**Background**

A rental firm lends production equipment to cable harness workshops, for a few months at a time. It needs a floor-standing laser wire stripper with an XY table. Its machines are moved often, run by people new to them, and cleaned on site without a specialist. About 120 are wanted a year.

**Goals**

- Cut the insulation of a row of wires from above and below without turning them. Wires are up to 1.5 mm across, rows up to 170 mm wide and strip lengths 5 to 20 mm, repeating within 0.2 mm.
- Table travel 200 x 200 mm at 300 mm/s, carrying 3 kg of jig and wires.
- Wires loaded standing, at 850 to 1050 mm above the floor.
- The renter can clean the lenses without disturbing the beam alignment. Service can change one worn laser source and leave the rest in place.

**Constraints**

- Floor space 1650 x 800 mm with everything that sticks out. It rolls through an 800 mm door, weighs 200 kg at most without its chiller, and stands firm on a floor 5 mm out of level.
- An operator leaning on the table with 200 N does no damage.
- 230 V single phase, 1.5 kW at most, by a lead with an IEC 60320 C13 connector.
- Site connections: 6 mm air tube, chiller hoses of 9 mm bore, extraction hose of 110 mm bore.
- The work zone is open for loading, so the user fences the machine as a class 4 laser. The fence's door switch has two contacts and a 4-pin M12 A-coded plug. With that door open nothing fires or moves. With a cover off, the machine doesn't run, except for alignment by service.

---

**What the brief asks of the machine**

Three cases set the sizes. The table must reach 300 mm/s within 200 mm. Both cuts must stay on one line after transport. A 200 N lean acts worst at the table's rear edge, with the table fully back.

**Cutting both sides of a wire**

1. *Two fixed beams, one from above and one from below.* A single beam would need a 170 mm row turned over and its second cut lined up with the first. Moving the optics over 200 x 200 mm would put mirrors on both axes, above and below the wires. I move the wires, so every mirror stays still.

2. *Two sealed 40 W CO2 tubes.* Insulation absorbs their 10.6 µm light well and copper reflects most of it.

3. *Lenses of 101.6 mm focal length.* Each nozzle tip stands 28 mm from the wires, clear of the clamp, and its air port is 68 mm from them. Air must enter in front of the lens, so a 50.8 mm lens doesn't fit.

4. *The lower beam is offset 6 mm along the cut.* With both lenses focused on the wires, a beam filling 15 mm of its lens is 15 x 28/101.6 = 4.1 mm wide at the opposite nozzle. Its near edge is then 3.9 mm off axis, outside the 2.5 mm orifice radius, so neither beam enters the other laser. Both lens holders shifted fully toward each other along the cut would bring that edge inside the orifice, so before release their shift must be confined to across the cut. The price is 6 mm of common reach: 194 mm of the 200.

**Where 700 mm lasers go**

5. *In the base, one above the other.* The tower is 540 mm long and 545 high, too small for a 700 mm tube. Three mirrors take the lower tube's beam up the tower and down through the head. Three more take the other forward under the deck and up.

6. *Mirrors on three M4 x 0.25 screws.* The first screw stands 42 mm from the line of the other two, so a turn of it tilts the beam 2 x 0.25/42 = 12 mrad; a standard 0.7 pitch would give 33. Tubes cover the runs, and a sleeve on each slides back for a target card.

7. *Each laser has its own saddles and caps,* on stands whose spine is on one side, so either comes out alone.

**Moving the table**

8. *Ball screws, 16 x 10, driven 1:1 by 200 W servos.* 300 mm/s is 1800 rpm on a 3000 rpm motor. A 5 mm lead would need 3600. A belt on a 100 mm pulley circumference would give only 2π x 0.64/0.1 = 40 N without a gearbox. The screw gives 2π x 0.64 x 0.9/0.01 = 360 N.

9. *What the lower axis needs.* It moves about 23 kg (estimate), and the screw, the coupling and a rotor of typically 0.18 kg cm² act like some 17 kg more. At 2 m/s², which reaches 300 mm/s in 23 mm, that is 80 N, plus perhaps 20 N of friction. The drives are therefore limited to 150 N, as the work zone is open. Stopping from 300 mm/s in the 8 mm between limit sensor and buffer takes 0.3²/(2 x 0.008) x 40 = 225 N, so the limit is lifted for that braking.

10. *One module design for both axes.* Two size 15 rails, 88 mm apart, lie against milled shoulders in an extruded body. A matched pair of 7001 bearings takes the thrust at the motor end; a 6000 floats at the other.

11. *The lean.* At the plate's rear edge, 465 mm past the adapter plate, 200 N plus payload and own weight gives about 125 N m. That is about 10 MPa in the upper module's body. If one 60 mm strip beside the plate's slot bore a corner load alone, it would see 200 x 182/(60 x 15²/6) = 16 MPa. Both alloys yield above 150 MPa. At a corner of the plate the worst guide block sees about 1.2 kN, against a rating of 11.4 kN.

**Holding the wires**

12. *A 15 mm aluminium plate with a slot of 24 x 230 mm.* Wires cross the slot to a fence at its rear edge, and X sets the strip length from there. A stainless bar stands on its ends and bridges the row, so tightening its thumb screws can't bow it. Foam under it grips the wires. Two springs lift it 4.8 mm, opening 3.3 mm under the foam.

13. *A notch in the plate's rear edge.* With the table forward and centred and the jig stop off, each lens tube with its nozzle leaves through the notch. The mirrors aren't touched.

**A cabinet that travels**

14. *Slotted 50 mm aluminium profile.* A welded steel frame would pull as it cools and need milled pads for the deck. The profile is sawn straight, and its slots take panels, floor and brackets wherever needed.

15. *Four braked castors beside four screw feet.* A foot goes 7 mm down to lift and level the machine, or 26 mm up to let it roll.

**Stopping it, feeding it**

16. *One two-channel safety relay.* Stop button, fence socket, key switch and nine coded switches (eight panels and the head's hatch) act on it. The hatch's switch stands on an arm from the fixed head. On the head cover it would lift off with the hatch still shut, and the machine would run on. The relay drops two contactors in series, both drives' safe torque off and the fire permit. At set-up the key bridges the panel switches, never the fence, and allows only single test pulses.

17. *Cables and hoses.* The upper axis's cables run through a drag chain of 21 links and down through the deck. Water passes both lasers in series; a flow switch in the return stops firing. Two air hoses reach the nozzles from the bulkhead.

**Making 120 a year**

- Frame: sawn 6063 profile, drilled and tapped in jigs.
- Module bodies and covers: own 6063 extrusions, worth a die at 240 a year; the rail seats are milled in one set-up.
- Carriages, screw supports, mirror blocks and mirror plates: milled 6061. Each screw support has its bore and seating faces cut in one set-up.
- Deck, bulkhead, fixture plate and castor plates: laser-cut 6061, then milled, drilled or tapped as each needs.
- Lens holders, lens tubes and nozzles: turned 6061.
- Panels, hood and head cover: laser-cut, folded DC01, powder coated, with earth seats masked on panels and cover.
- Bought: motors, screws, rails, bearings, lasers, optics, controls, castors and fittings.

**Assembly and service**

1. Load the rails with nuts and connectors and slide them down the posts. Add castors, feet and floor.
2. Fit the wired electrical plate, laser supplies, shelf, base mirrors and lasers.
3. Lay the deck; raise the tower and bulkhead.
4. Dowel and screw each module's body in place, as its screws lie under the drive train. Then lower in the drive train, built on the bench. Add the chain.
5. Fit head, hood, lens holders, fixture plate and lens tubes. Hang the rear panel, which carries the mains inlet and the fence socket. Wire up, test the stop circuit and align the beams.
6. Hang the other panels and test all the panel switches.

**Check against the brief**

- Row 170 mm: met, 194 by both beams.
- Strip length 5 to 20 mm: met within the 24 mm slot.
- Wires 1.5 mm: they pass the 3.3 mm opening; grip to be tested.
- Repeat within 0.2 mm: to be tested, before and after transport. Each lens holder shifts 1.5 mm each way to line up the cuts.
- Travel 200 x 200 mm, 300 mm/s, 3 kg: met by the sums above; friction to be measured.
- Loading height: met, 943 mm.
- Floor space: met, 1464 x 717 mm, including the isolator's knob and castors swung out.
- 800 mm door: met, 717 mm.
- Mass: 150 kg estimated; to be weighed.
- Floor 5 mm out: met, 7 mm.
- 200 N lean: met on strength.
- Power: met, 700 W for lasers, 550 for drives and about 175 for the 24 V supply, 1.4 kW in all. That is 6.2 A, through a 10 A C14 inlet that takes the C13 lead.
- Site connections: met, but the extraction hose and its clamp have only 5 mm above the raised clamp bar; a pair that fits in this has to be chosen before release.
- Interlocks: met in the circuit for the fence, the eight panels, the hatch and the head cover, which takes the hatch and its magnet along when it is lifted off; to be tested on each machine. Missed for the hood and the two module covers, which have no switch. Before release they need a coded switch each. Where these fit has to be worked out, and the upper module's lead takes room in the drag chain.
- Lens cleaning: met for alignment, but focus must be set again. To spare the renter this, each lens tube needs a stop ring that keeps its height, which the model lacks.
- Changing one laser: met; its beam then needs aligning.

Weak spots: against its rear buffer the plate comes within 36 mm of the bulkhead and 18 mm of a post, which can trap a hand, so the fence matters for more than light. The start and reset buttons are on the head, where someone shut inside the fence can press them, so before release they must move to a box outside it, with a view of the inside and a second stop button. The box's place, lead and socket, and how service then aligns the beams with the door shut, have to be worked out. The model doesn't have these safety changes yet: it still has the start and reset buttons on the head, and lacks the switches for the hood and module covers and the box outside the fence. Each nozzle's cone takes the opposite beam between wires, and its heating is to be tested. There is no pilot beam, so alignment relies on test pulses.

design.py (build123d, millimetres) builds the pieces and their assembly, and ends with product, the parts list, where each made piece names the folder of its shop programs. Part 1 of 5:

FILE: design.py
"""Floor-standing CO2 laser wire stripper: two opposed beams and a ball-screw XY table on a cabinet of slotted profile."""

import math
from collections import defaultdict

from build123d import *


# Cabinet
LENGTH, WIDTH, HEIGHT = 1270, 540, 1270
PROFILE = 50  # square profile, slot 8, core tapped M8
HALF = PROFILE / 2
SLOT_W, SLOT_LIP, SLOT_DEEP, PROFILE_WALL, CORE_D = 8.2, 4.5, 12.2, 2, 6.8
ACCESS_D = 14  # lets a key, or the head of an M8 screw, through to the far slot
CONNECTOR, CONNECTOR_LUG, SLOT_WASHER_L = (48, 14.6, 3), (3, 8, 7.5), 30  # steel plates behind the lips of a slot
FRAME_Z, RAIL_TOP, DECK_T = 120, 725, 15
DECK_Z = RAIL_TOP + DECK_T
TOWER_X = 730
POST_Y = WIDTH / 2 - HALF
LONG_RAIL, SHORT_RAIL = LENGTH - 2 * PROFILE, WIDTH - 2 * PROFILE
LOW_Z, SIDE_Z, FRONT_Z, TOP_Z = FRAME_Z + HALF, RAIL_TOP - HALF, DECK_Z - HALF, HEIGHT - HALF  # centres of the rails
CAP_T = 3
DECK_END = TOWER_X + PROFILE
DECK_SCREW_X = range(70, TOWER_X, 160)

# Panels
PANEL_T, PANEL_GAP, PANEL_RECESS = 1.2, 1, 1.5
PANEL_SCREW = 20  # from the rails and posts
PANEL_LIP, LONG_LIP, LONG_LIP_END = 20, 30, 100  # stiffening lips
STUD_DROP = 70  # earth stud, from the top of the opening
SWITCH, SWITCH_PITCH, SWITCH_INSET, MAGNET = (38, 25, 14), 24, 70, (38, 12, 7)  # interlock of each panel
ANGLE_LEG, ANGLE_T, ANGLE_L = 35, 5, 30  # panel bracket
ANGLE_HOLE = HALF - PANEL_RECESS - PANEL_T
BASE_OPENING = RAIL_TOP - FRAME_Z - 2 * PROFILE
FRONT_OPENING = BASE_OPENING + DECK_T
TOWER_OPENING = HEIGHT - PROFILE - RAIL_TOP
FAN_Z, FAN_S, FAN_T, FAN_PITCH, FAN_BORE, FAN_GUARD = 352, 120, 25, 105, 116, 135
FAN_MESH_T, FAN_MESH_GAP = 0.5, 0.9  # no wire of 1 mm passes
SCREEN_X, SCREEN_Z, SCREEN_SIZE, SCREEN_CUT = 943, 993, (210, 158), (192, 138)
SCREEN_CLAMP = (70, 58)
SERVICE_Z = 560  # row of inlets in the rear panel
AIR_INLET_Y, INLET_HOLE = 90, 20.3
ISOLATOR_Y, ISOLATOR_GRID, ISOLATOR_BODY = 10, 36, (43, 43, 30)  # 48 mm cam switch

# Remote interlock socket for the user's fence, M12 A to IEC 61076-2-101
REMOTE_Y, REMOTE_D, REMOTE_PITCH, REMOTE_TAIL = -160, 16, 1.5, 15

# Mains inlet, IEC 60320 C14, and the earth stud under it
MAINS_Y, EARTH_DROP = -90, 45
MAINS_W = 50  # overall width
MAINS_H = 24  # overall height
MAINS_CORE = 31  # width of the flange without its screw lugs
MAINS_T = 3  # flange thickness
MAINS_CUT_W = 27.5  # cut-out width
MAINS_CUT_H = 20  # cut-out height
MAINS_CUT_R = 2  # largest corner radius of the cut-out
MAINS_SCREWS = [-20, 20]  # screws from the middle, along x
MAINS_SCREW = 3.4  # screw hole, countersunk for M3
MAINS_BEHIND = 16  # depth of the body behind the panel's outside
MAINS_TAB = 4.8  # tab width, 0.8 thick
MAINS_TAB_L = 8  # tab length

# Castors and feet
CASTOR_PLATE, CASTOR_X, CASTOR_Y = (270, 100, 20), 203, 34  # the castor's place from the corner
CASTOR_SCREWS = ((80, HALF), (255, HALF), (HALF, 82))
CASTOR_D = 75  # wheel diameter
CASTOR_W = 25  # tread width
CASTOR_H = 100  # total height, floor to plate top
CASTOR_PL = 77  # plate length
CASTOR_PW = 67  # plate width
CASTOR_PT = 2.5  # plate thickness
CASTOR_HX = 61.5  # bolt holes apart, along the plate's length
CASTOR_HY = 51.5  # bolt holes apart, along its width
CASTOR_HOLE = 8.2  # bolt hole
CASTOR_OFF = 30  # axle behind the swivel axis
CASTOR_HUB = 32  # hub length, between the fork's legs
CASTOR_AXLE = 8  # axle bolt
CASTOR_T = 2.5  # fork sheet thickness
CASTOR_RACE = 50  # diameter of the swivel bearing
CASTOR_RH = 9  # height of the swivel bearing
FOOT_D, FOOT_H, FOOT_STUD, FOOT_ROOM = 80, 28, 100, 36
FOOT_NUT_Z, FOOT_TURNS = CASTOR_H - 10.8, (-4, 15)  # a foot turns down to level the machine, and up to let it roll

# Bulkhead and head
BULKHEAD_T = 15
BULKHEAD_X = TOWER_X + HALF - BULKHEAD_T / 2
BULKHEAD_BACK = BULKHEAD_X + BULKHEAD_T
BULKHEAD_SCREW_Z = (863, 1024, 1185)
HEAD_X, HEAD_W, HEAD_Z, HEAD_H, COVER_T, BEND_R = 435, 280, 1078, 150, 1.5, 2
HEAD_FLOOR_T = 15
CORNER_GAP = 0.6  # the corners of hood and head cover are welded shut and dressed before coating
HEAD_FLOOR_X = HEAD_X + COVER_T
HEAD_FLOOR_SCREW_Y = (-90, -35, 35, 90)
HEAD_FACE_SCREW_Y = (-60, 0, 60)  # they go into the edge of the head's floor
GUSSET_T, GUSSET_L, GUSSET_Y = 10, 200, 118
GUSSET_BACK_SCREWS, GUSSET_FOOT_SCREWS, GUSSET_TOP_SCREW = (40, 105), (45, 150), 55
HEAD_CABLE = (-70, 1180)  # y and z of the cable hole
HATCH_X, HATCH_OPENING, HATCH, HATCH_GRID = 85, (130, 110), (144, 150), (100, 130)  # over the head's mirror, from the head's face
HATCH_SWITCH_X, HEAD_STUD, BULKHEAD_EARTH = 164, (215, 70), (120, 800)
SWITCH_ARM_T, SWITCH_ARM_Z, SWITCH_ARM_SCREWS = 2, 1209, (1117, 1135)  # holds the hatch's switch under the cover: thickness, top, and heights of its screws in the far gusset
VENT_AT, VENT_HOLES, VENT_PITCH, VENT_D = (60, 1158), 5, 6, 3.5  # y and z in the head's face
BUTTON_D = 16
BUTTONS = {"stop": (-70, 1198), "start": (-42, 1163), "key": (-98, 1163), "laser": (-42, 1128), "reset": (-98, 1128)}  # y, z
HOOD_L, HOOD_H, HOOD_FLARE = 105, 45, 30
HOOD_SCREWS = [(x, y) for x in (455, 520) for y in (-85, 85)]
COLLAR_D, COLLAR_L, COLLAR_Z, COLLAR_PORT = 110, 40, 1022, 88
AIR_Y = 44
AIR_PLATE_Y, AIR_PLATE_Z = -75, (865, 1036)

# Linear modules: x along the module from its motor end, z up from its underside
MODULE_L, MODULE_W, MODULE_H = 600, 145, 78
END_T, END_SCREW = 8, (56, 9)
BODY_WALL, BODY_H, BODY_FLOOR, SEAT_Z, CHANNEL = 7, 58, 8, 16, 72
LID_T, LID_TOP, LID_W, LID_SCREW = 3, 104, 118, 14
AXIS_Z = 40
STROKE, OVERRUN, MID_STROKE = 200, 10, 389  # the overrun lies between the working stroke and each buffer
LIMIT_TRIP = 2  # past the working stroke; the rest of the overrun is for braking, which takes 4.7 from 300 mm/s
GUIDE_L, GUIDE_W, GUIDE_Y, GUIDE_PITCH, GUIDE_HOLES = 374, 15, 44, 60, 7  # size 15 rail
DATUM_H, DATUM_L, DATUM_R = 3, 358, 7.5  # each rail lies against a milled shoulder, which ends short of the screw supports
GUIDE_H, GUIDE_BLOCK_W, GUIDE_GRID, GUIDE_SPREAD = 28, 34, 26, 70  # size 15 block
CARRIAGE_L, CARRIAGE_TOP, WING_Z, WING_W, WING_PITCH = 132, 68, 83, 11.5, 90
NUT_BOSS = (47, 52, 20)  # length, width and underside
LAND_H = 4  # the carriage's datum edge for the blocks of one rail
NUT_RECESS, NUT_POCKET = 12, (50, 61, 7)  # the flange lies back from the carriage's end: width, roof and radius
NUT_D, NUT_PCD, SCREW_D, SCREW_LEAD, SCREW_L = 28, 38, 16, 10, 380  # 16 x 10 ball screw
MOTOR_X, MOTOR_S, MOTOR_L, MOTOR_PILOT, MOTOR_PCD, MOTOR_SHAFT = 110, 60, 90, 50, 70, 14  # 60 mm servo flange
MOTOR_PLATE_T, BEARING_BLOCK_T, TAIL_BLOCK_T = 12, 19.7, 14
SUPPORT_W, SUPPORT_LOW, EAR_W, EAR_Z, EAR_SCREW, EAR_DOWEL = 65, 10, 126, 36, 46, 57
SHOULDER_X = 197  # the screw's shoulder on the fixed bearings
FIXED_BEARING, FLOATING_BEARING = (12, 28, 8), (10, 26, 8)  # 7001 and 6000: bore, outside, width
BEARING_PROUD = 0.3  # the outer rings stand out of their seat, so that the cap clamps them
BEARING_X, TAIL_X = SHOULDER_X - 2 * FIXED_BEARING[2], SHOULDER_X + SCREW_L
BEARING_CAP_T, BEARING_CAP_GRID, SPACER_L, COUPLING_X = 3, 30, 8, 125
BUFFER_Z, BUFFER_D, BUFFER_L = 64, 16, 12
CROSS_X = 342.5  # where the upper module crosses the lower one
MOUNT_X, MOUNT_Y, DOWEL_X = (150, CROSS_X - 45, CROSS_X + 45, 560), 24, (CROSS_X - 30, CROSS_X + 30)
MOTOR_LEAD, SENSOR_LEAD, DECK_LEAD = (40, -50), (222, 0), (190, -100)  # cable holes; the last is in the deck, behind the lower module
MOTOR_SOCKET, MOTOR_SOCKET_Z, MOTOR_PLUG = 20, 52, (19, 35)  # the plug passes every hole and bush on its cable's way
FLAG_X, FLAG_SIZE, FLAG_SCREWS = 30, (24, 45, 3), ((-6, -20), (6, -20))
SENSOR, SENSOR_EYE, HOME_X = (28, 12, 7), 9, 345  # the sensing face lies off the middle, away from the lead
LIMIT_X = [MID_STROKE + FLAG_X - SENSOR_EYE + end * (STROKE / 2 + LIMIT_TRIP + FLAG_SIZE[0] / 2) for end in (-1, 1)]
SENSORS = (LIMIT_X[0], -10), (HOME_X, 2), (LIMIT_X[1], 13)
JUNCTION_X = 258
CLIP_AT, CHAIN_BRACKET_X, CHAIN_SCREW_PITCH, CHAIN_BRACKET_Z = (137, -58), 244, 20, 33

# Table
Y_MODULE_X, BASE_PLATE_L, BASE_PLATE_W, BASE_PLATE_T, ADAPTER_T = 172.5, 480, 153, 10, 12
Y_MODULE_Z = DECK_Z + BASE_PLATE_T
X_MODULE_X, X_MODULE_Z = Y_MODULE_X - CROSS_X, Y_MODULE_Z + WING_Z + ADAPTER_T
TABLE_Y, X_CARRIAGE = -30, 309
Y_CARRIAGE = MID_STROKE + TABLE_Y
FIXTURE, FIXTURE_HOLE = (460, 350, 15), 25
FIXTURE_X, FIXTURE_Z = 62, X_MODULE_Z + WING_Z
BEAM_SLOT, BEAM_SLOT_X = (24, 230), 290  # from the plate's front edge; the wire ends lie across it, against the fence
LENS_NOTCH = (50, 100, 10)  # depth, width and radius in the rear edge: the lower lens tube lifts out through it
CLAMP_X, CLAMP_BAR, CLAMP_SCREW_Y = 266, (20, 346, 14), (-165, 165)
CLAMP_LUG, CLAMP_BRIDGE, CLAMP_LEAD_IN = (28, 7), (226, 3.5), 2  # length and height; the bar stands on its ends and bridges the wires
CLAMP_TURNS, LIFT_SPRING, LIFT_WIRE, LIFT_FREE, LIFT_SPRING_Y = 6, (8, 11), 0.7, 24, (-130, 130)  # diameter and fitted length
GRIP_STRIP = (12, 214, 5)  # foam under the bridge, squeezed by 30%
FENCE = (14, 346, 3)
FENCE_X = BEAM_SLOT_X + (BEAM_SLOT[0] + FENCE[0]) / 2
JIG_STOP_X, JIG_STOP, JIG_SCREW_Y = 449, (18, 346, 3), (*CLAMP_SCREW_Y, -122, 122)
JIG_HOLES = [(x, y) for x in (175, 375) for y in (-100, 0, 100)]  # M5 on a 200 x 100 grid
WIRE_Z = FIXTURE_Z + FIXTURE[2] + 1
CHAIN_W, CHAIN_H, CHAIN_PITCH, CHAIN_CHEEK, CHAIN_BAR = 40, 35, 32, 4, 3
CHAIN_BEND, CHAIN_MOST = 30, 34  # each link bends one way: in the loop as drawn, and until its ends butt
CHAIN_X, CHAIN_LINKS, CHAIN_LOW, CHAIN_STILL = X_MODULE_X + CHAIN_BRACKET_X, 21, 13, 10  # links in all, on the deck as drawn, and that never lift
CHAIN_END_Y, CHAIN_END_SCREW = 132.5, 26  # the first pin, and the screws of an end bracket from its pin
CHAIN_BUSH, BUSH_D = (79, 195), 26

# Optics
BEAM_X = 492
LOWER_Y = -6  # the lower beam is offset along the cut, so that each beam ends on the other nozzle's anodised cone
FOCAL, FOCUS_TRAVEL, LENS_D, LENS_T = 101.6, 10, 20, 2
TIP_GAP, NOZZLE_D, NOZZLE_CONE, NOZZLE_L, NOZZLE_PORT, SPIGOT_D, SPIGOT_L = 28, 36, 30, 50, 40, 24, 8
HOLDER_D, HOLDER_L, HOLDER_PCD, HOLDER_LOCK = 70, 45, 50, 30
HOLDER_SHIFT, HOLDER_WASHER, HOLDER_SINK = 1.5, (4.3, 12, 1.6), 6  # each holder shifts under its screws, to bring both cuts on one line
LENS_TUBE_D, LENS_TUBE_GAP, LOCK_SLOT_DEEP = 30, 12, 1.2
UPPER_TUBE_L = HEAD_Z - LENS_TUBE_GAP - WIRE_Z - TIP_GAP - NOZZLE_L
LOWER_TUBE_L = WIRE_Z - TIP_GAP - NOZZLE_L - DECK_Z - LENS_TUBE_GAP
LENS_SEAT = FOCAL + LENS_T / 2 - TIP_GAP - NOZZLE_L  # depth in the tube
BLOCK_C, BLOCK_W, BLOCK_FACE, BLOCK_SCREW, BEAM_BORE = 30, 50, 4.5, 18, 14  # mirror block
BEAM_TUBE_D, BEAM_TUBE_WALL, SOCKET_DEEP = 20, 2, 8
SLEEVE_D, SLEEVE_L, SLEEVE_GRIP, SLEEVE_SLIDE, SLEEVE_PLAY = 30, 56, 15, 30, 0.3  # slid back, it opens the socket for a target card
MIRROR_FOOT, MIRROR_FOOT_PITCH, SCREW_FLOOR = (60, 96, 10), 78, 4.5  # the foot's screws are reached from the rear
ADJUSTER_PITCH, ADJUSTER_TIP, ADJUSTER_SEAT = 0.25, 1.5, 2.5  # 12 mrad of beam a turn; radius of the tip, and the hole that locates the first
MIRROR_D, MIRROR_T, MIRROR_LIP, MIRROR_RING, MIRROR_PLATE = 25, 3, 1.5, 27, (56, 50, 10)
ADJUSTERS, PULL_Y, SPRING_L = ((22, 0), (-20, -17), (-20, 17)), 19.5, 11
MIRROR_SPACER, RING_L, RING_NOSE = (55, 65), 4, 5.6
MIRROR_THREAD, MIRROR_CORE = 6.2, 7.7  # depths: the ring clamps the mirror before it meets the thread's run-out
HEAD_BEAM_Z = HEAD_Z + HEAD_FLOOR_T + BLOCK_C
DECK_BEAM_Z = RAIL_TOP - MIRROR_SPACER[1] - BLOCK_C

# Inside the base
BEAM_PLATE_T, BEAM_PLATE_W, BEAM_PLATE_SCREW = 10, 100, 36
BEAM_PLATE_X = BULKHEAD_BACK - BEAM_PLATE_T
CROSS_MEMBER_X = (175, BEAM_PLATE_X - HALF, 1140)
FLOOR_T, FLOOR_SCREW_Y, CLINCH_HOLE = 1.5, 120, 5.4
WATER_X, WATER_Y, BARB_D, BARB_L, FLOW_SWITCH_L = 860, 150, 9, 20, 40  # the water enters by the floor, ahead of the electrics
DRAINS, DRAIN_D = [(x, y) for x in (110, 400, 660, 830) for y in (-100, 100)], 8
HOOP_Y, DECK_EARTH, FRAME_EARTH_Y = 145, (770, 120), 150
FLOOR_Z = FRAME_Z + PROFILE + FLOOR_T
SHELF_X, SHELF_W, SHELF_T, SHELF_SCREW_Y = 150, 110, 12, 30
SHELF_EARTH, SHELF_WINDOWS, WINDOW_W = (690, -30), ((265, 550), (615, 670)), 70
SADDLE, SADDLE_X, PAD_T, PAD_SQUEEZE, PAD_ADHESIVE = (90, 45, 20), (220, 570), 2, 1, 0.05
SADDLE_CAP_H, SADDLE_CAP_PITCH, SADDLE_BOLTS = 40, 72, ((54, -12), (54, -34))  # the bolts from the tube's axis
SADDLE_SHIFT, SADDLE_WASHER = 1.5, (6.4, 17, 3)
STAND_T, STAND_FOOT, STAND_SPINE, STAND_SCREW_Y, HOSE_WAY = 15, 20, (36, 68), (-40, 20), 14
LASER_D, LASER_L, LASER_X = 50, 700, 45
LASER_AXES = (0, 260), (LOWER_Y, 450)  # y and z: below and above the fan's air stream
LINK_HOSE = sum(STAND_SPINE) / 2, (LASER_AXES[0][1] + LASER_AXES[1][1]) / 2
LASER_SUPPLY, LASER_SUPPLY_AT = (167, 144, 93), (395, 145)
RACK, RACK_X, RACK_LIFT = (290, 410, 5), 1070, 15
RACK_Z = FLOOR_Z + RACK_LIFT + RACK[2]
LASER_SUPPLY_Z, LASER_SUPPLY_HOLES = FLOOR_Z + RACK_LIFT, (181, 120)  # on stand-offs, clear of spilt water
RACK_POSTS = [(x, y) for x in (-135, 135) for y in (-197, 197)]
DRIVE, DRIVE_AT = (140, 42, 130), (-45, 165)
SUPPLY, SUPPLY_AT, SUPPLY_HOLES = (159, 97, 30), (-50, -85), (117, 77)
BOARD, BOARD_AT, BOARD_HOLES, BOARD_LIFT, PLUG_H = (110, 80, 1.6), (-60, 14), (100, 70), 8, 7.7
BOARD_PLUGS = {"supply": (37, -31), "valve": (23, -31), "plc": (0, -31), "flow": (-23, -31), "permit": (-37, -31), "laser 1": (-28, 31), "laser 2": (0, 31)}
FILTER, FILTER_AT = (64, 50, 30), (-60, 90)
DIN_X, DIN_L, DIN_SCREW_Y = 90, 390, (-175, 0, 175)
EARTH_BAR, EARTH_BAR_AT, EARTH_WAYS, EARTH_PITCH = (10, 200, 8), (-132, 75), 20, 8
AIR_PLATE, REGULATOR_AT, VALVE_AT = (70, 200, 10), (0, -38), (0, 40)

CLEAR = {3: 3.4, 4: 4.5, 5: 5.5, 6: 6.6, 8: 9}  # clearance holes
SINK_D = {3: 6.5, 4: 8, 5: 9.5, 6: 11, 8: 14}  # counterbores
PITCH = {3: 0.5, 4: 0.7, 5: 0.8, 6: 1, 8: 1.25, 12: 1.75}
UP, DOWN, REAR, FRONT, FAR, NEAR = (0, 0, 1), (0, 0, -1), (1, 0, 0), (-1, 0, 0), (0, 1, 0), (0, -1, 0)
ON_BASE = (Align.CENTER, Align.CENTER, Align.MIN)
LEAD_IN, DOWEL_TIGHT, DOWEL_SLIP, DOWEL_RUN, DOWEL_PROUD = 0.5, 5.97, 6.03, 2, 10  # two m6 dowels are pressed into one piece; the other has a hole and a slot
HOLE_TABLE = []  # the holes of the piece last built, for the shop


def grid(dx, dy, x=0, y=0):
    return [(x + a * dx / 2, y + b * dy / 2) for a in (-1, 1) for b in (-1, 1)]


def level(points, z):
    return [(x, y, z) for x, y in points]


def block(x, y, z, mode=Mode.ADD):
    """A box between two values of x, of y and of z."""
    with Locations((sum(x) / 2, sum(y) / 2, sum(z) / 2)):
        Box(abs(x[1] - x[0]), abs(y[1] - y[0]), abs(z[1] - z[0]), mode=mode)


def both(size):
    return -size / 2, size / 2


def pegs(points, way, d, length, mode=Mode.ADD):
    with Locations(*[Plane(p, z_dir=way) for p in points]):
        Cylinder(d / 2, length, align=ON_BASE, mode=mode)


def holes(points, way, d, depth, kind="drill", blind=False):
    pegs(points, way, d, depth, Mode.SUBTRACT)
    HOLE_TABLE.append(dict(points=list(points), way=way, d=d, depth=depth, kind=kind, blind=blind))


def seat(point, way, d, depth, blind=False):
    """A bored seat with a chamfer at its mouth."""
    holes([point], way, d, depth, "bore", blind)
    HOLE_TABLE[-1]["lead_in"] = LEAD_IN
    with Locations(Plane(point, z_dir=way)):
        Cone(d / 2 + LEAD_IN, d / 2 - LEAD_IN, 2 * LEAD_IN, align=ON_BASE, mode=Mode.SUBTRACT)


def cable_way(x, y, top, d):
    """A hole for a cable, from z = 0 to top, chamfered at both mouths."""
    for z, way in ((top, DOWN), (0, UP)):
        holes([(x, y, z)], way, d, top, "cable")
        with Locations(Plane((x, y, z), z_dir=way)):
            Cone(d / 2 + 1, d / 2 - 1, 2, align=ON_BASE, mode=Mode.SUBTRACT)


def dowel_fit(points, way, thick, slot_deep=None):
    """A reamed hole for the first dowel, and for the second a slot that points at it."""
    first, second = points
    along = (Vector(second) - Vector(first)).normalized()
    holes([first], way, DOWEL_SLIP, thick, "ream")
    with BuildSketch(Plane(second, x_dir=along, z_dir=way)) as slot:
        SlotCenterToCenter(DOWEL_RUN, DOWEL_SLIP)
    extrude(slot.sketch, slot_deep or thick, mode=Mode.SUBTRACT)
    HOLE_TABLE.append(dict(points=[second], way=way, d=DOWEL_SLIP, depth=slot_deep or thick, kind="slot", blind=bool(slot_deep), along=along))


def window(x, y, thick):
    """An opening through a plate, between two values of x and of y."""
    with BuildSketch() as opening:
        with Locations((sum(x) / 2, sum(y) / 2)):
            RectangleRounded(x[1] - x[0], y[1] - y[0], 10)
    extrude(opening.sketch, thick, mode=Mode.SUBTRACT)


def tapped(points, way, m, depth, blind=False):
    if blind:  # the tap drill goes three pitches deeper
        pegs(points, way, m - PITCH[m], depth + 3 * PITCH[m], Mode.SUBTRACT)
    holes(points, way, m, depth, "tap", blind)


def counterbored(points, way, m, thick, sink, d=None):
    holes(points, way, CLEAR[m], thick)
    holes(points, way, d or SINK_D[m], sink, "seat", True)


def outline(points, mode=Mode.ADD):
    """A face through corners (x, y), or (x, y, radius) where one is rounded."""
    face = Face(Wire.make_polygon([p[:2] for p in points]))
    for x, y, radius in (p for p in points if len(p) > 2):
        face = face.fillet_2d(radius, [face.vertices().sort_by_distance((x, y, 0))[0]])
    add(face if face.normal_at().Z > 0 else -face, mode=mode)


def symmetric(half):
    """The corners of an outline from those on its +x side."""
    return [*half, *[(-p[0], *p[1:]) for p in half[::-1]]]


def turned(profile):
    """A solid of revolution about z from (radius, z) corners."""
    with BuildSketch(Plane.XZ) as section:
        outline(profile)
    revolve(section.sketch, Axis.Z)


def flange(edge, outward, width, t, angle, corners, radius=BEND_R):
    """Folds a flange up from a sheet that lies on z = 0. edge: the middle of the bend's start; corners: (along the flange, across)."""
    root = Plane(edge, x_dir=outward, z_dir=UP)
    hinge = Axis(root.from_local_coords((0, 0, t + radius)), -root.y_dir)
    with BuildSketch(Plane(root.from_local_coords((0, 0, t / 2)), x_dir=root.y_dir, z_dir=outward)) as section:
        Rectangle(width, t)
    revolve(section.sketch, hinge, angle)
    a = math.radians(angle)
    start = root.from_local_coords(((t + radius) * math.sin(a), 0, (t + radius) * (1 - math.cos(a))))
    leaf = Plane(start, x_dir=root.x_dir.rotate(Axis((0, 0, 0), hinge.direction), angle), z_dir=root.z_dir.rotate(Axis((0, 0, 0), hinge.direction), angle))
    with BuildSketch(leaf) as side:
        outline(corners)
    extrude(side.sketch, t, dir=leaf.z_dir)


def strip(length, width):
    return [(0, -width / 2), (length, -width / 2, 3), (length, width / 2, 3), (0, width / 2)]


# ---- Frame ----

def quarters(points):
    return [[(x * c - y * s, x * s + y * c) for x, y in points] for c, s in ((1, 0), (0, 1), (-1, 0), (0, -1))]


def profile_bar(length):
    lip, floor, skin = HALF - SLOT_LIP, HALF - SLOT_DEEP, HALF - PROFILE_WALL
    slot = symmetric([(SLOT_W / 2, HALF), (SLOT_W / 2, lip), (7.5, lip), (7.5, skin), (12.5, skin), (12.5, 15.5), (9.8, floor)])
    corner = [(14.5, 14.5), (skin, 14.5), (skin, skin), (14.5, skin)]
    core = symmetric([(7.8, floor - PROFILE_WALL), (5, 8)])
    with BuildSketch() as section:
        RectangleRounded(PROFILE, PROFILE, 2)
        for hollow in (*quarters(slot), *quarters(corner), *quarters(core)):
            outline(hollow, Mode.SUBTRACT)
        Circle(CORE_D / 2, mode=Mode.SUBTRACT)
    extrude(section.sketch, length)


def access(heights, way):
    holes([(-HALF * way[0], -HALF * way[1], z) for z in heights], way, ACCESS_D, PROFILE - 8, "seat", True)


def tapped_ends(length):
    tapped([(0, 0, 0)], UP, 8, 24)
    tapped([(0, 0, length)], DOWN, 8, 24)


def make_short_rail():
    with BuildPart() as rail:
        profile_bar(SHORT_RAIL)
        tapped_ends(SHORT_RAIL)
    return rail.part


def make_cross_member():
    with BuildPart() as rail:
        profile_bar(SHORT_RAIL)
    return rail.part


def make_lower_long_rail():
    with BuildPart() as rail:
        profile_bar(LONG_RAIL)
        tapped_ends(LONG_RAIL)
    return rail.part


def make_upper_long_rail():
    with BuildPart() as rail:
        profile_bar(LONG_RAIL)
        tapped_ends(LONG_RAIL)
        access([TOWER_X - HALF], REAR)  # for the tower post's screw
    return rail.part


def base_post(top, side_rails, end_rails, way):
    with BuildPart() as post:
        profile_bar(top - FRAME_Z)
        access([z - FRAME_Z for z in side_rails], REAR)
        access([z - FRAME_Z for z in end_rails], way)
        holes([(0, 0, 0)], UP, 13, FOOT_ROOM, "seat", True)  # lets the foot rise off the floor
        with Locations((0, 0, FOOT_ROOM)):
            Cone(6.5, 0, 3.9, align=ON_BASE, mode=Mode.SUBTRACT)
    return post.part


def make_near_front_post():
    return base_post(DECK_Z, (LOW_Z, SIDE_Z), (LOW_Z, FRONT_Z), FAR)


def make_far_front_post():
    return base_post(DECK_Z, (LOW_Z, SIDE_Z), (LOW_Z, FRONT_Z), NEAR)


def make_rear_post():
    return base_post(HEIGHT, (LOW_Z, SIDE_Z, TOP_Z), (LOW_Z, SIDE_Z, TOP_Z), FAR)


def tower_post(way):
    with BuildPart() as post:
        profile_bar(HEIGHT - RAIL_TOP)
        tapped([(0, 0, 0)], UP, 8, 24)
        access([TOP_Z - RAIL_TOP], REAR)
        access([z - RAIL_TOP for z in (*BULKHEAD_SCREW_Z, TOP_Z)], way)
    return post.part


def make_near_tower_post():
    return tower_post(FAR)


def make_far_tower_post():
    return tower_post(NEAR)


def make_panel_bracket():
    with BuildPart() as bracket:
        with BuildSketch(Plane.XY.offset(-ANGLE_L / 2)):
            outline([(0, 0), (ANGLE_LEG, 0), (ANGLE_LEG, ANGLE_T), (ANGLE_T, ANGLE_T), (ANGLE_T, ANGLE_LEG), (0, ANGLE_LEG)])
        extrude(amount=ANGLE_L)
        holes([(ANGLE_HOLE, 0, 0)], FAR, CLEAR[6], ANGLE_T)
        tapped([(0, PANEL_SCREW, 0)], REAR, 5, ANGLE_T)
    return bracket.part


def corner_plate(hand):
    length, width, t = CASTOR_PLATE
    with BuildPart() as plate:
        with BuildSketch():
            with Locations((length / 2, hand * width / 2)):
                RectangleRounded(length, width, 2)
        extrude(amount=t)
        counterbored([(x, hand * y, 0) for x, y in CASTOR_SCREWS], UP, 6, t, 6.5)
        tapped(level(grid(CASTOR_HX, CASTOR_HY, CASTOR_X, hand * CASTOR_Y), 0), UP, 8, t)
        tapped([(HALF, hand * HALF, 0)], UP, 12, t)
    return plate.part


def make_right_castor_plate():
    return corner_plate(1)


def make_left_castor_plate():
    return corner_plate(-1)


# ---- Panels: the outer face lies on z = 0 ----

def panel_screws(width, height):
    return grid(width - 2 * PANEL_SCREW, height - 2 * PANEL_SCREW)


def top_stud(height):
    return 0, height / 2 - STUD_DROP


def panel_holes(width, height, stud):
    holes(level(panel_screws(width, height), 0), UP, 6, PANEL_T, "cut")
    holes([(*stud, 0)], UP, 4, PANEL_T, "cut")  # for a flush M4 clinch stud


def panel(width, height, stud=None):
    """A sheet with a lip folded in along each upright edge."""
    root, high = width / 2 - PANEL_GAP - PANEL_T - BEND_R, height - 2 * PANEL_GAP
    block((-root, root), both(high), (0, PANEL_T))
    for side in (-1, 1):
        flange((side * root, 0, 0), (side, 0, 0), high, PANEL_T, 90, strip(PANEL_LIP - PANEL_T - BEND_R, high))
    panel_holes(width, height, stud or top_stud(height))


def make_long_panel():
    span, edge = LONG_RAIL - 2 * LONG_LIP_END, BASE_OPENING / 2 - PANEL_GAP
    root = edge - PANEL_T - BEND_R
    with BuildPart() as sheet:
        with BuildSketch():
            RectangleRounded(LONG_RAIL - 2 * PANEL_GAP, 2 * edge, 2)
        extrude(amount=PANEL_T)
        for side in (-1, 1):
            block(both(span), (side * root, side * edge), (0, PANEL_T), Mode.SUBTRACT)
            with BuildSketch():  # bend reliefs
                with Locations(*[(x, side * edge) for x in both(span + 2)]):
                    SlotOverall(12, 2, rotation=90)
            extrude(amount=PANEL_T, mode=Mode.SUBTRACT)
            flange((0, side * root, 0), (0, side, 0), span, PANEL_T, 90, strip(LONG_LIP - PANEL_T - BEND_R, span))
        panel_holes(LONG_RAIL, BASE_OPENING, top_stud(BASE_OPENING))
    return sheet.part


FAN_DROP = FAN_Z - FRAME_Z - PROFILE - FRONT_OPENING / 2
SERVICE_RISE = SERVICE_Z - FRAME_Z - PROFILE - BASE_OPENING / 2
MAINS_STUD = -MAINS_Y, SERVICE_RISE - EARTH_DROP
ISOLATOR_SCREWS = grid(ISOLATOR_GRID, ISOLATOR_GRID, -ISOLATOR_Y, SERVICE_RISE)
TOWER_MIDDLE = (TOWER_X + LENGTH) / 2, RAIL_TOP + TOWER_OPENING / 2


def make_front_panel():
    with BuildPart() as sheet:
        panel(SHORT_RAIL, FRONT_OPENING)
        holes([(0, FAN_DROP, 0)], UP, FAN_BORE, PANEL_T, "cut")
        holes(level(grid(FAN_PITCH, FAN_PITCH, 0, FAN_DROP), 0), UP, CLEAR[4], PANEL_T, "cut")
    return sheet.part


def make_rear_panel():
    with BuildPart() as sheet:
        panel(SHORT_RAIL, BASE_OPENING, MAINS_STUD)
        holes([(-AIR_INLET_Y, SERVICE_RISE, 0)], UP, INLET_HOLE, PANEL_T, "cut")
        holes([(-REMOTE_Y, SERVICE_RISE, 0)], UP, REMOTE_D + 0.3, PANEL_T, "cut")
        holes([(-ISOLATOR_Y, SERVICE_RISE, 0)], UP, 10, PANEL_T, "cut")
        holes(level(ISOLATOR_SCREWS, 0), UP, CLEAR[4], PANEL_T, "cut")
        holes([(x - MAINS_Y, SERVICE_RISE, 0) for x in MAINS_SCREWS], UP, MAINS_SCREW, PANEL_T, "cut")
        with BuildSketch():  # cut-out for the C14 inlet, and the air outlet
            with Locations((-MAINS_Y, SERVICE_RISE)):
                RectangleRounded(MAINS_CUT_W, MAINS_CUT_H, MAINS_CUT_R)
            with Locations((0, -60)):
                with GridLocations(110, 16, 3, 8):
                    SlotOverall(90, 6)
        extrude(amount=PANEL_T, mode=Mode.SUBTRACT)
    return sheet.part


def make_screen_panel():
    with BuildPart() as sheet:
        panel(SHORT_RAIL, TOWER_OPENING)
        with BuildSketch():
            with Locations((TOWER_MIDDLE[0] - SCREEN_X, SCREEN_Z - TOWER_MIDDLE[1])):
                RectangleRounded(*SCREEN_CUT, 1)
        extrude(amount=PANEL_T, mode=Mode.SUBTRACT)
    return sheet.part


def make_tower_panel():
    with BuildPart() as sheet:
        panel(SHORT_RAIL, TOWER_OPENING)
    return sheet.part


def make_roof_panel():
    with BuildPart() as sheet:
        panel(SHORT_RAIL, SHORT_RAIL)
    return sheet.part


FLOOR_SCREWS = [(x, y) for x in CROSS_MEMBER_X for y in (-FLOOR_SCREW_Y, FLOOR_SCREW_Y)]
SHELF_SCREWS = [(x, y) for x in CROSS_MEMBER_X[:2] for y in (-SHELF_SCREW_Y, SHELF_SCREW_Y)]
STAND_SCREWS = [(x + (SADDLE[2] + STAND_T) / 2, y) for x in SADDLE_X for y in STAND_SCREW_Y]


def lugs(size, at=(0, 0)):
    """The two fixing holes of a unit with a lug at each end."""
    return [(at[0] + x, at[1]) for x in both(size[0] + 12)]


LASER_SUPPLY_SCREWS = [p for side in (-1, 1) for p in grid(*LASER_SUPPLY_HOLES, LASER_SUPPLY_AT[0], side * LASER_SUPPLY_AT[1])]
FLOOR_NUTS = LASER_SUPPLY_SCREWS + [(RACK_X + x, y) for x, y in RACK_POSTS]


def make_floor():
    with BuildPart() as sheet:
        with BuildSketch():
            with Locations((LENGTH / 2, 0)):
                RectangleRounded(LONG_RAIL - 4, SHORT_RAIL - 4, 3)
        extrude(amount=FLOOR_T)
        holes(level(FLOOR_SCREWS + SHELF_SCREWS, FLOOR_T), DOWN, CLEAR[6], FLOOR_T, "cut")
        holes(level(FLOOR_NUTS, FLOOR_T), DOWN, CLINCH_HOLE, FLOOR_T, "cut")
        holes(level(DRAINS, FLOOR_T), DOWN, DRAIN_D, FLOOR_T, "cut")
        holes([(WATER_X, y, FLOOR_T) for y in (-WATER_Y, WATER_Y)], DOWN, INLET_HOLE, FLOOR_T, "cut")
        holes(level(grid(*SUPPLY_HOLES, RACK_X + SUPPLY_AT[0], SUPPLY_AT[1]), FLOOR_T), DOWN, 8, FLOOR_T, "cut")  # for a key to the power supply's screws
    return sheet.part


RACK_SCREWS = [*lugs(DRIVE, DRIVE_AT), *lugs(DRIVE, (DRIVE_AT[0], -DRIVE_AT[1])), *lugs(FILTER, FILTER_AT)]
EARTH_BAR_SCREWS = [(EARTH_BAR_AT[0], EARTH_BAR_AT[1] + y) for y in both(EARTH_BAR[1] - 14)]


def make_electrical_plate():
    t = RACK[2]
    with BuildPart() as sheet:
        with BuildSketch():
            RectangleRounded(*RACK[:2], 3)
        extrude(amount=t)
        holes(level(RACK_POSTS, t), DOWN, CLEAR[4], t)
        holes(level(grid(*SUPPLY_HOLES, *SUPPLY_AT), t), DOWN, CLEAR[3], t)
        tapped(level([*RACK_SCREWS, *EARTH_BAR_SCREWS, *[(DIN_X, y) for y in DIN_SCREW_Y]], t), DOWN, 4, t)
        tapped(level(grid(*BOARD_HOLES, *BOARD_AT), t), DOWN, 3, t)
    return sheet.part


def make_interface_board():
    with BuildPart() as board:
        Box(*BOARD, align=ON_BASE)
        holes(level(grid(*BOARD_HOLES), 0), UP, 3.2, BOARD[2])
    return board.part


def make_air_plate():
    t = AIR_PLATE[2]
    with BuildPart() as sheet:
        with BuildSketch():
            RectangleRounded(*AIR_PLATE[:2], 3)
        extrude(amount=t)
        tapped([(0, y, t) for y in both(AIR_PLATE_Z[1] - AIR_PLATE_Z[0])], DOWN, 6, t)
        tapped(level(lugs((40,), REGULATOR_AT) + lugs((44,), VALVE_AT), t), DOWN, 4, t)
    return sheet.part


# ---- Deck, bulkhead and head ----

def on_deck(x, y):
    """Where a point of the lower module lies on the deck."""
    return Y_MODULE_X - y, x - MID_STROKE


MOUNTS = [(x, y) for x in MOUNT_X for y in (-MOUNT_Y, MOUNT_Y)]
DOWELS = [(x, 0) for x in DOWEL_X]
LEAD_HOLES = [on_deck(*DECK_LEAD), on_deck(*SENSOR_LEAD)]
DECK_SCREWS = [(x, y) for x in DECK_SCREW_X for y in (-POST_Y, POST_Y)]
CHAIN_FOOT_SCREWS = [(CHAIN_X + x, CHAIN_END_Y + CHAIN_END_SCREW) for x in both(CHAIN_SCREW_PITCH)]


def holder_screws(y):
    return [(BEAM_X + x, y) for x in both(HOLDER_PCD)]


def block_screws(y):
    return [(BEAM_X, y - BLOCK_SCREW), (BEAM_X, y + BLOCK_SCREW)]


def make_deck():
    near, inner, post = WIDTH / 2, WIDTH / 2 - PROFILE - 0.5, TOWER_X - 0.5
    with BuildPart() as deck:
        with BuildSketch():
            outline([(PROFILE + 0.5, -near), (post, -near), (post, -inner), (DECK_END, -inner), (DECK_END, inner), (post, inner), (post, near), (PROFILE + 0.5, near)])
        extrude(amount=DECK_T)
        counterbored(level(DECK_SCREWS, DECK_T), DOWN, 6, DECK_T, 6.5)
        counterbored(level(block_screws(LOWER_Y), DECK_T), DOWN, 5, DECK_T, DECK_T - SCREW_FLOOR)
        holes([(BEAM_X, LOWER_Y, DECK_T)], DOWN, BEAM_BORE, DECK_T)
        holes(level([*LEAD_HOLES, CHAIN_BUSH], DECK_T), DOWN, BUSH_D, DECK_T, "cut")
        dowel_fit(level([on_deck(*p) for p in DOWELS], DECK_T), DOWN, DECK_T)
        tapped(level([on_deck(*p) for p in MOUNTS], DECK_T), DOWN, 6, DECK_T)
        tapped(level(holder_screws(LOWER_Y), DECK_T), DOWN, 4, DECK_T)
        tapped(level(CHAIN_FOOT_SCREWS, DECK_T), DOWN, 4, DECK_T)
        tapped([(*DECK_EARTH, 0)], UP, 4, 9, True)
    return deck.part


GUSSET_Z = HEAD_Z + HEAD_FLOOR_T
HEAD_SCREWS = [(y, HEAD_Z + HEAD_FLOOR_T / 2) for y in HEAD_FLOOR_SCREW_Y]
GUSSET_SCREWS = [(y, GUSSET_Z + z) for y in (-GUSSET_Y, GUSSET_Y) for z in GUSSET_BACK_SCREWS]
GUSSET_FEET = [(BULKHEAD_X - x, y) for x in GUSSET_FOOT_SCREWS for y in (-GUSSET_Y, GUSSET_Y)]
AIR_PORTS = [(AIR_Y, WIRE_Z + side * (TIP_GAP + NOZZLE_PORT)) for side in (1, -1)]


def make_bulkhead():
    """x is the machine's y, y runs up from the deck, and the face toward the table lies on z = 0."""
    t, high = BULKHEAD_T, HEIGHT - PROFILE - DECK_Z - 0.5

    def face(points):
        return [(y, z - DECK_Z, 0) for y, z in points]

    with BuildPart() as plate:
        block(both(SHORT_RAIL), (0, high), (0, t))
        holes(face(HEAD_SCREWS + [(AIR_PLATE_Y, z) for z in AIR_PLATE_Z]), UP, CLEAR[6], t)
        holes(face(GUSSET_SCREWS), UP, CLEAR[5], t)
        holes(face([(0, HEAD_BEAM_Z)]), UP, BEAM_TUBE_D + 0.5, t)
        tapped(face([(y, HEAD_BEAM_Z) for y in both(MIRROR_FOOT_PITCH)]), UP, 6, t)
        tapped([(BULKHEAD_EARTH[0], BULKHEAD_EARTH[1] - DECK_Z, t)], DOWN, 4, 9, True)
        holes(face([HEAD_CABLE]), UP, BUSH_D, t, "cut")
        tapped(face(AIR_PORTS), UP, 6, t)
        for side in (-1, 1):
            tapped([(side * SHORT_RAIL / 2, z - DECK_Z, t / 2) for z in BULKHEAD_SCREW_Z], (-side, 0, 0), 8, 23, True)
    return plate.part


def make_head_floor():
    t, wide = HEAD_FLOOR_T, HEAD_W / 2 - COVER_T - 0.5
    with BuildPart() as plate:
        with BuildSketch():
            outline([(HEAD_FLOOR_X, -wide, 3), (BULKHEAD_X, -wide), (BULKHEAD_X, wide), (HEAD_FLOOR_X, wide, 3)])
        extrude(amount=t)
        holes([(BEAM_X, 0, 0)], UP, BEAM_BORE, t)
        counterbored(level(block_screws(0), 0), UP, 5, t, 5.5)
        counterbored(level(GUSSET_FEET, 0), UP, 5, t, 5.5)
        tapped(level(holder_screws(0), 0), UP, 4, t)
        tapped(level(HOOD_SCREWS, 0), UP, 4, t)
        tapped([(BULKHEAD_X, y, t / 2) for y in HEAD_FLOOR_SCREW_Y], FRONT, 6, 18, True)
        tapped([(HEAD_FLOOR_X, y, t / 2) for y in HEAD_FACE_SCREW_Y], REAR, 4, 9, True)
    return plate.part


def make_head_gusset():
    top, under_rail, rail = HEAD_H - HEAD_FLOOR_T - COVER_T, HEIGHT - PROFILE - GUSSET_Z - 2, TOWER_X - BULKHEAD_X - 2
    with BuildPart() as plate:
        with BuildSketch():
            outline([(0, 0), (0, under_rail), (rail, under_rail, 6), (rail, top), (-85, top), (-GUSSET_L, 15), (-GUSSET_L, 0)])
        extrude(amount=GUSSET_T)
        tapped([(0, y, GUSSET_T / 2) for y in GUSSET_BACK_SCREWS], FRONT, 5, 13, True)
        tapped([(-x, 0, GUSSET_T / 2) for x in GUSSET_FOOT_SCREWS], FAR, 5, 13, True)
        tapped([(-GUSSET_TOP_SCREW, top, GUSSET_T / 2)], NEAR, 4, 9, True)
        tapped([(HEAD_X + HATCH_SWITCH_X - BULKHEAD_X, z - GUSSET_Z, 0) for z in SWITCH_ARM_SCREWS], UP, 4, GUSSET_T)  # used on the far side only
    return plate.part


def make_switch_arm():
    """Upside down: its top lies on z = 0, and x runs out from the far gusset."""
    t, wide = SWITCH_ARM_T, SWITCH[1]
    fold, reach, drops = t + BEND_R, GUSSET_Y - GUSSET_T / 2, [SWITCH_ARM_Z - z for z in SWITCH_ARM_SCREWS]
    with BuildPart() as arm:
        block((fold, reach + SWITCH[0] / 2), both(wide), (0, t))
        flange((fold, 0, 0), FRONT, wide, t, 90, strip(max(drops) + 8 - fold, wide))
        holes([(reach + a, 0, 0) for a in both(SWITCH_PITCH)], UP, CLEAR[4], t, "cut")
        holes([(0, 0, drop) for drop in drops], REAR, CLEAR[4], t, "cut")
    return arm.part


HATCH_SCREWS = grid(*HATCH_GRID, HATCH_X)


def make_head_hatch():
    with BuildPart() as hatch:
        with BuildSketch():
            RectangleRounded(*HATCH, 4)
        extrude(amount=COVER_T)
        holes(level(grid(*HATCH_GRID), 0), UP, 5, COVER_T, "cut")
    return hatch.part


def make_head_cover():
    """Upside down: its top lies on z = 0, and x runs back from the face with the buttons."""
    t, fold = COVER_T, COVER_T + BEND_R
    top, side, wide, leg = TOWER_X - HEAD_X - 0.5, BULKHEAD_X - HEAD_X - 0.5, HEAD_W / 2 - fold, HEAD_H - fold
    step, start = HEAD_Z + HEAD_H - HEIGHT + PROFILE + 1 - fold, fold + 2
    with BuildPart() as cover:
        with BuildSketch():
            outline([(fold, 2 - wide), (start, 2 - wide), (start, -wide), (top, -wide), (top, wide), (start, wide), (start, wide - 2), (fold, wide - 2)])
        extrude(amount=t)
        middle = (start + top) / 2
        for s in (-1, 1):
            wall = [(0, start), (2, start), (2, t + CORNER_GAP), (leg, t + CORNER_GAP), (leg, side), (step, side), (step, top), (0, top)]
            flange((middle, s * wide, 0), (0, s, 0), top - start, t, 90, [(along, s * (middle - x)) for along, x in wall])
        face = [(0, wide - 2), (2, wide - 2), (2, HEAD_W / 2), (leg, HEAD_W / 2)]
        flange((fold, 0, 0), FRONT, 2 * wide - 4, t, 90, [*face, *[(a, -b) for a, b in face[::-1]]])
        holes([(0, -y, HEAD_Z + HEAD_H - z) for y, z in BUTTONS.values()], REAR, BUTTON_D + 0.3, t, "cut")
        holes([(0, y, HEAD_H - HEAD_FLOOR_T / 2) for y in HEAD_FACE_SCREW_Y], REAR, 5, t, "cut")
        holes([(BULKHEAD_X - GUSSET_TOP_SCREW - HEAD_X, y, 0) for y in (-GUSSET_Y, GUSSET_Y)], UP, 5, t, "cut")
        vent = [VENT_PITCH * (k - (VENT_HOLES - 1) / 2) for k in range(VENT_HOLES)]
        holes([(0, a - VENT_AT[0], b + HEAD_Z + HEAD_H - VENT_AT[1]) for a in vent for b in vent], REAR, VENT_D, t, "cut")
        window([HATCH_X + x for x in both(HATCH_OPENING[0])], both(HATCH_OPENING[1]), t)
        holes(level(HATCH_SCREWS, 0), UP, CLINCH_HOLE, t, "cut")
        holes([(*HEAD_STUD, 0)], UP, 4, t, "cut")  # for a flush M4 clinch stud
    return cover.part


HOOD_X = HEAD_X + HOOD_L / 2


def make_hood():
    """Upside down: its top lies on z = 0."""
    t, fold, slope = COVER_T, COVER_T + BEND_R, math.atan2(HOOD_H, HOOD_FLARE)
    back = fold * math.tan(slope / 2)
    long, wide = HOOD_L / 2 - back, HEAD_W / 2 - fold
    with BuildPart() as hood:
        with BuildSketch():
            outline(symmetric([(long - 2, -wide), (long - 2, 2 - wide), (long, 2 - wide), (long, wide - 2), (long - 2, wide - 2), (long - 2, wide)]))
        extrude(amount=t)
        for s in (-1, 1):
            wall = [(0, long - 2), (2, long - 2), (2, HOOD_L / 2 + (fold + 2) / math.tan(slope)), (HOOD_H - fold, HOOD_L / 2 + HOOD_FLARE)]
            flange((0, s * wide, 0), (0, s, 0), 2 * long - 4, t, 90, [*wall, *[(a, -b) for a, b in wall[::-1]]])
            end = [(0, wide - 2), (2, wide - 2), (2, HEAD_W / 2 - t - CORNER_GAP), (HOOD_H / math.sin(slope) - back, HEAD_W / 2 - t - CORNER_GAP)]
            flange((s * long, 0, 0), (s, 0, 0), 2 * wide - 4, t, math.degrees(slope), [*end, *[(a, -b) for a, b in end[::-1]]])
        holes([(BEAM_X - HOOD_X, 0, 0)], UP, HOLDER_D + 2 * HOLDER_SHIFT + 2, t, "cut")  # the lens holder shifts in it
        holes([(x - HOOD_X, y, 0) for x, y in HOOD_SCREWS], UP, 5, t, "cut")
        holes([(BEAM_X - HOOD_X, -HEAD_W / 2, HEAD_Z - COLLAR_Z)], FAR, COLLAR_PORT, t, "cut")  # fume port
    return hood.part


def make_fume_collar():
    with BuildPart() as collar:
        with BuildSketch():
            Circle(COLLAR_D / 2)
            Circle(COLLAR_D / 2 - COVER_T, mode=Mode.SUBTRACT)
        extrude(amount=COLLAR_L)
    return collar.part


# ---- Linear modules ----

DATUM_Y, LAND_Y, SUPPORT_BAY = GUIDE_Y + GUIDE_W / 2, (-NUT_BOSS[1] / 2, GUIDE_Y - GUIDE_BLOCK_W / 2), EAR_W + 2
GUIDE_SCREWS = [GUIDE_PITCH * (k - (GUIDE_HOLES - 1) / 2) for k in range(GUIDE_HOLES)]
BEARING_BLOCK_X = BEARING_X + BEARING_PROUD
SUPPORT_X = (MOTOR_X + MOTOR_PLATE_T / 2, BEARING_BLOCK_X + BEARING_BLOCK_T / 2, TAIL_X + TAIL_BLOCK_T / 2)
SUPPORT_DOWELS = [(x, y) for x in SUPPORT_X[:2] for y in (-EAR_DOWEL, EAR_DOWEL)]  # the tail block finds its place from the screw

LID_SCREWS = [(x, y) for x in (SUPPORT_X[0], SUPPORT_X[2]) for y in (-LID_SCREW, LID_SCREW)]
WING_SCREWS, WING_DOWELS = grid(WING_PITCH, MODULE_W - WING_W), [(0, y) for y in both(MODULE_W - WING_W)]
GUIDE_BLOCKS = grid(GUIDE_SPREAD, 2 * GUIDE_Y)
CARRIAGE_SCREWS = [p for at in GUIDE_BLOCKS for p in grid(GUIDE_GRID, GUIDE_GRID, *at)]
NUT_SCREWS = grid(NUT_PCD / math.sqrt(2), NUT_PCD / math.sqrt(2))
MOTOR_SCREWS = grid(MOTOR_PCD / math.sqrt(2), MOTOR_PCD / math.sqrt(2))


def make_module_body():
    out, inner = MODULE_W / 2, MODULE_W / 2 - BODY_WALL
    grooves = [p for z, high in ((10, 4), (38, 2)) for p in ((out, z), (out - 1.5, z), (out - 1.5, z + high), (out, z + high))]
    with BuildPart() as body:
        with BuildSketch(Plane.YZ.offset(END_T)):
            outline(symmetric([(out, 0), *grooves, (out, BODY_H), (inner, BODY_H), (inner, SEAT_Z + DATUM_H), (DATUM_Y, SEAT_Z + DATUM_H), (DATUM_Y, SEAT_Z),
                               (CHANNEL / 2, SEAT_Z), (CHANNEL / 2, BODY_FLOOR)]))
        extrude(amount=MODULE_L - 2 * END_T)
        with BuildSketch(Plane.XY.offset(SEAT_Z)):  # seats of the screw supports
            with Locations(*[(MID_STROKE + x, 0) for x in both(DATUM_L + MODULE_L)]):
                RectangleRounded(MODULE_L, SUPPORT_BAY, DATUM_R)
        extrude(amount=DATUM_H, mode=Mode.SUBTRACT)
        tapped([(MID_STROKE + x, y, SEAT_Z) for x in GUIDE_SCREWS for y in (-GUIDE_Y, GUIDE_Y)], DOWN, 4, SEAT_Z)
        tapped([(x, y, SEAT_Z) for x in SUPPORT_X for y in (-EAR_SCREW, EAR_SCREW)], DOWN, 6, SEAT_Z)
        tapped(level([*SENSORS, (JUNCTION_X, 0)], BODY_FLOOR), DOWN, 3, BODY_FLOOR)
        tapped([(*CLIP_AT, 0)], UP, 4, SEAT_Z)
        holes(level(MOUNTS, BODY_FLOOR), DOWN, CLEAR[6], BODY_FLOOR)
        holes(level(DOWELS, BODY_FLOOR), DOWN, DOWEL_TIGHT, BODY_FLOOR, "ream")
        holes(level(SUPPORT_DOWELS, SEAT_Z), DOWN, DOWEL_TIGHT, SEAT_Z, "ream")
        cable_way(*MOTOR_LEAD, SEAT_Z, MOTOR_PLUG[0] + 3)
        cable_way(*SENSOR_LEAD, BODY_FLOOR, 14)
        tapped([(CHAIN_BRACKET_X + x, -out, CHAIN_BRACKET_Z) for x in both(CHAIN_SCREW_PITCH)], FAR, 4, BODY_WALL)
        for x, way in ((END_T, REAR), (MODULE_L - END_T, FRONT)):
            tapped([(x, y, END_SCREW[1]) for y in (-END_SCREW[0], END_SCREW[0])], way, 4, 10, True)
    return body.part


def make_module_cover():
    top, wide = LID_TOP / 2, LID_W / 2
    with BuildPart() as cover:
        with BuildSketch(Plane.YZ.offset(END_T + 0.3)):
            outline(symmetric([(top, LID_T), (wide, -2), (wide, -4), (wide - 2.5, -4), (top - 1, 0)]))
        extrude(amount=MODULE_L - 2 * END_T - 0.6)
        holes(level(LID_SCREWS, LID_T), DOWN, CLEAR[4], LID_T)
    return cover.part


def make_end_plate():
    with BuildPart() as plate:
        with BuildSketch():
            outline(symmetric([(MODULE_W / 2, 0), (MODULE_W / 2, 65, 4), (LID_TOP / 2 + 3, MODULE_H, 4)]))
        extrude(amount=END_T)
        counterbored([(x, END_SCREW[1], END_T) for x in (-END_SCREW[0], END_SCREW[0])], DOWN, 4, END_T, 4)
    return plate.part


def support(t):
    """The blank that the three screw supports share. y is up, and the screw runs along z."""
    wide, ear = SUPPORT_W / 2, EAR_W / 2
    with BuildSketch() as section:
        outline(symmetric([(wide, SUPPORT_LOW), (wide, SEAT_Z, 3.5), (ear, SEAT_Z), (ear, EAR_Z), (wide, EAR_Z, 6), (wide, MODULE_H - LID_T)]))
    extrude(section.sketch, t)
    holes([(x, SEAT_Z, t / 2) for x in (-EAR_SCREW, EAR_SCREW)], FAR, CLEAR[6], EAR_Z - SEAT_Z)


def dowel_holes(t):
    dowel_fit([(x, SEAT_Z, t / 2) for x in (EAR_DOWEL, -EAR_DOWEL)], FAR, EAR_Z - SEAT_Z, DOWEL_PROUD + 1)


def lid_holes(t):
    tapped([(x, MODULE_H - LID_T, t / 2) for x in (-LID_SCREW, LID_SCREW)], NEAR, 4, 7, True)


def make_motor_plate():
    t = MOTOR_PLATE_T
    with BuildPart() as plate:
        support(t)
        dowel_holes(t)
        seat((0, AXIS_Z, 0), UP, MOTOR_PILOT + 0.03, t)  # the motor's pilot, 0.03 of play
        tapped([(x, AXIS_Z + y, 0) for x, y in MOTOR_SCREWS], UP, 5, t)
        lid_holes(t)
    return plate.part


def make_bearing_block():
    t = BEARING_BLOCK_T
    with BuildPart() as plate:
        support(t)
        dowel_holes(t)
        holes([(0, AXIS_Z, 0)], UP, 24, t)
        seat((0, AXIS_Z, 0), UP, FIXED_BEARING[1], 2 * FIXED_BEARING[2] - BEARING_PROUD, True)  # H7 for two 7001 bearings
        tapped([*level(grid(BEARING_CAP_GRID, BEARING_CAP_GRID, 0, AXIS_Z), 0), (0, BUFFER_Z, 0)], UP, 4, t)
    return plate.part


def make_tail_block():
    t = TAIL_BLOCK_T
    with BuildPart() as plate:
        support(t)
        seat((0, AXIS_Z, 0), UP, FLOATING_BEARING[1], t)  # H7: the 6000 bearing floats in it
        tapped([(0, BUFFER_Z, 0)], UP, 4, t)
        lid_holes(t)
    return plate.part


def make_bearing_cap():
    with BuildPart() as cap:
        with BuildSketch():
            RectangleRounded(BEARING_CAP_GRID + 12, BEARING_CAP_GRID + 12, 5)
        extrude(amount=BEARING_CAP_T)
        holes([(0, 0, 0)], UP, 24, BEARING_CAP_T, "cut")
        holes(level(grid(BEARING_CAP_GRID, BEARING_CAP_GRID), 0), UP, CLEAR[4], BEARING_CAP_T, "cut")
    return cap.part


SPACER_D = (12.1, 17)


def make_bearing_spacer():
    inner, outer = SPACER_D[0] / 2, SPACER_D[1] / 2
    with BuildPart() as ring:
        turned([(inner, 0), (outer, 0), (outer, SPACER_L), (inner, SPACER_L)])
    return ring.part


CARRIAGE_LOW, CARRIAGE_WAIST, TUNNEL = SEAT_Z + GUIDE_H, 128, (30, 56)  # the tunnel's width and roof


def make_carriage():
    long, _, low = NUT_BOSS
    end, wing, face = CARRIAGE_L / 2, MODULE_W / 2 - WING_W, CARRIAGE_L / 2 - NUT_RECESS
    with BuildPart() as carriage:
        with BuildSketch(Plane.YZ):
            outline(symmetric([(CARRIAGE_WAIST / 2, CARRIAGE_LOW), (CARRIAGE_WAIST / 2, BODY_H + 2), (MODULE_W / 2, BODY_H + 2), (MODULE_W / 2, WING_Z), (wing, WING_Z), (wing, CARRIAGE_TOP)]))
        extrude(amount=end, both=True)
        block((face - long, face), LAND_Y, (low, CARRIAGE_LOW))  # boss for the ball nut
        block((-end, face), LAND_Y, (CARRIAGE_LOW - LAND_H, CARRIAGE_LOW))
        with BuildSketch(Plane.XY.offset(CARRIAGE_LOW - LAND_H)):  # tunnel for the screw
            outline([(-end, -TUNNEL[0] / 2), (face - long, -TUNNEL[0] / 2, 7.5), (face - long, TUNNEL[0] / 2, 7.5), (-end, TUNNEL[0] / 2)])
        extrude(amount=TUNNEL[1] - CARRIAGE_LOW + LAND_H, mode=Mode.SUBTRACT)
        with BuildSketch(Plane.YZ.offset(face)):  # pocket for the nut's flange
            outline(symmetric([(NUT_POCKET[0] / 2, CARRIAGE_LOW), (NUT_POCKET[0] / 2, *NUT_POCKET[1:])]))
        extrude(amount=NUT_RECESS, mode=Mode.SUBTRACT)
        seat((face, 0, AXIS_Z), FRONT, NUT_D + 0.4, long + 6)  # 0.4 of play: the ball nut takes its place from the screw, and its flange holds it
        tapped([(face, y, AXIS_Z + z) for y, z in NUT_SCREWS], FRONT, 5, 12, True)
        counterbored(level(CARRIAGE_SCREWS, CARRIAGE_TOP), DOWN, 4, CARRIAGE_TOP - CARRIAGE_LOW, 8, 7.5)
        tapped(level(WING_SCREWS, WING_Z), DOWN, 5, 13, True)
        pegs(level(WING_DOWELS, WING_Z), DOWN, 5.8, DOWEL_PROUD + 4, Mode.SUBTRACT)
        holes(level(WING_DOWELS, WING_Z), DOWN, DOWEL_TIGHT, DOWEL_PROUD + 1, "ream", True)
        tapped([(FLAG_X + x, y, low) for x, y in FLAG_SCREWS], UP, 3, 8, True)
    return carriage.part


def make_sensor_flag():
    with BuildPart() as flag:
        with BuildSketch():
            with Locations((0, -3.5)):
                RectangleRounded(*FLAG_SIZE[:2], 2)
        extrude(amount=FLAG_SIZE[2])
        holes(level(FLAG_SCREWS, 0), UP, CLEAR[3], FLAG_SIZE[2], "cut")
    return flag.part
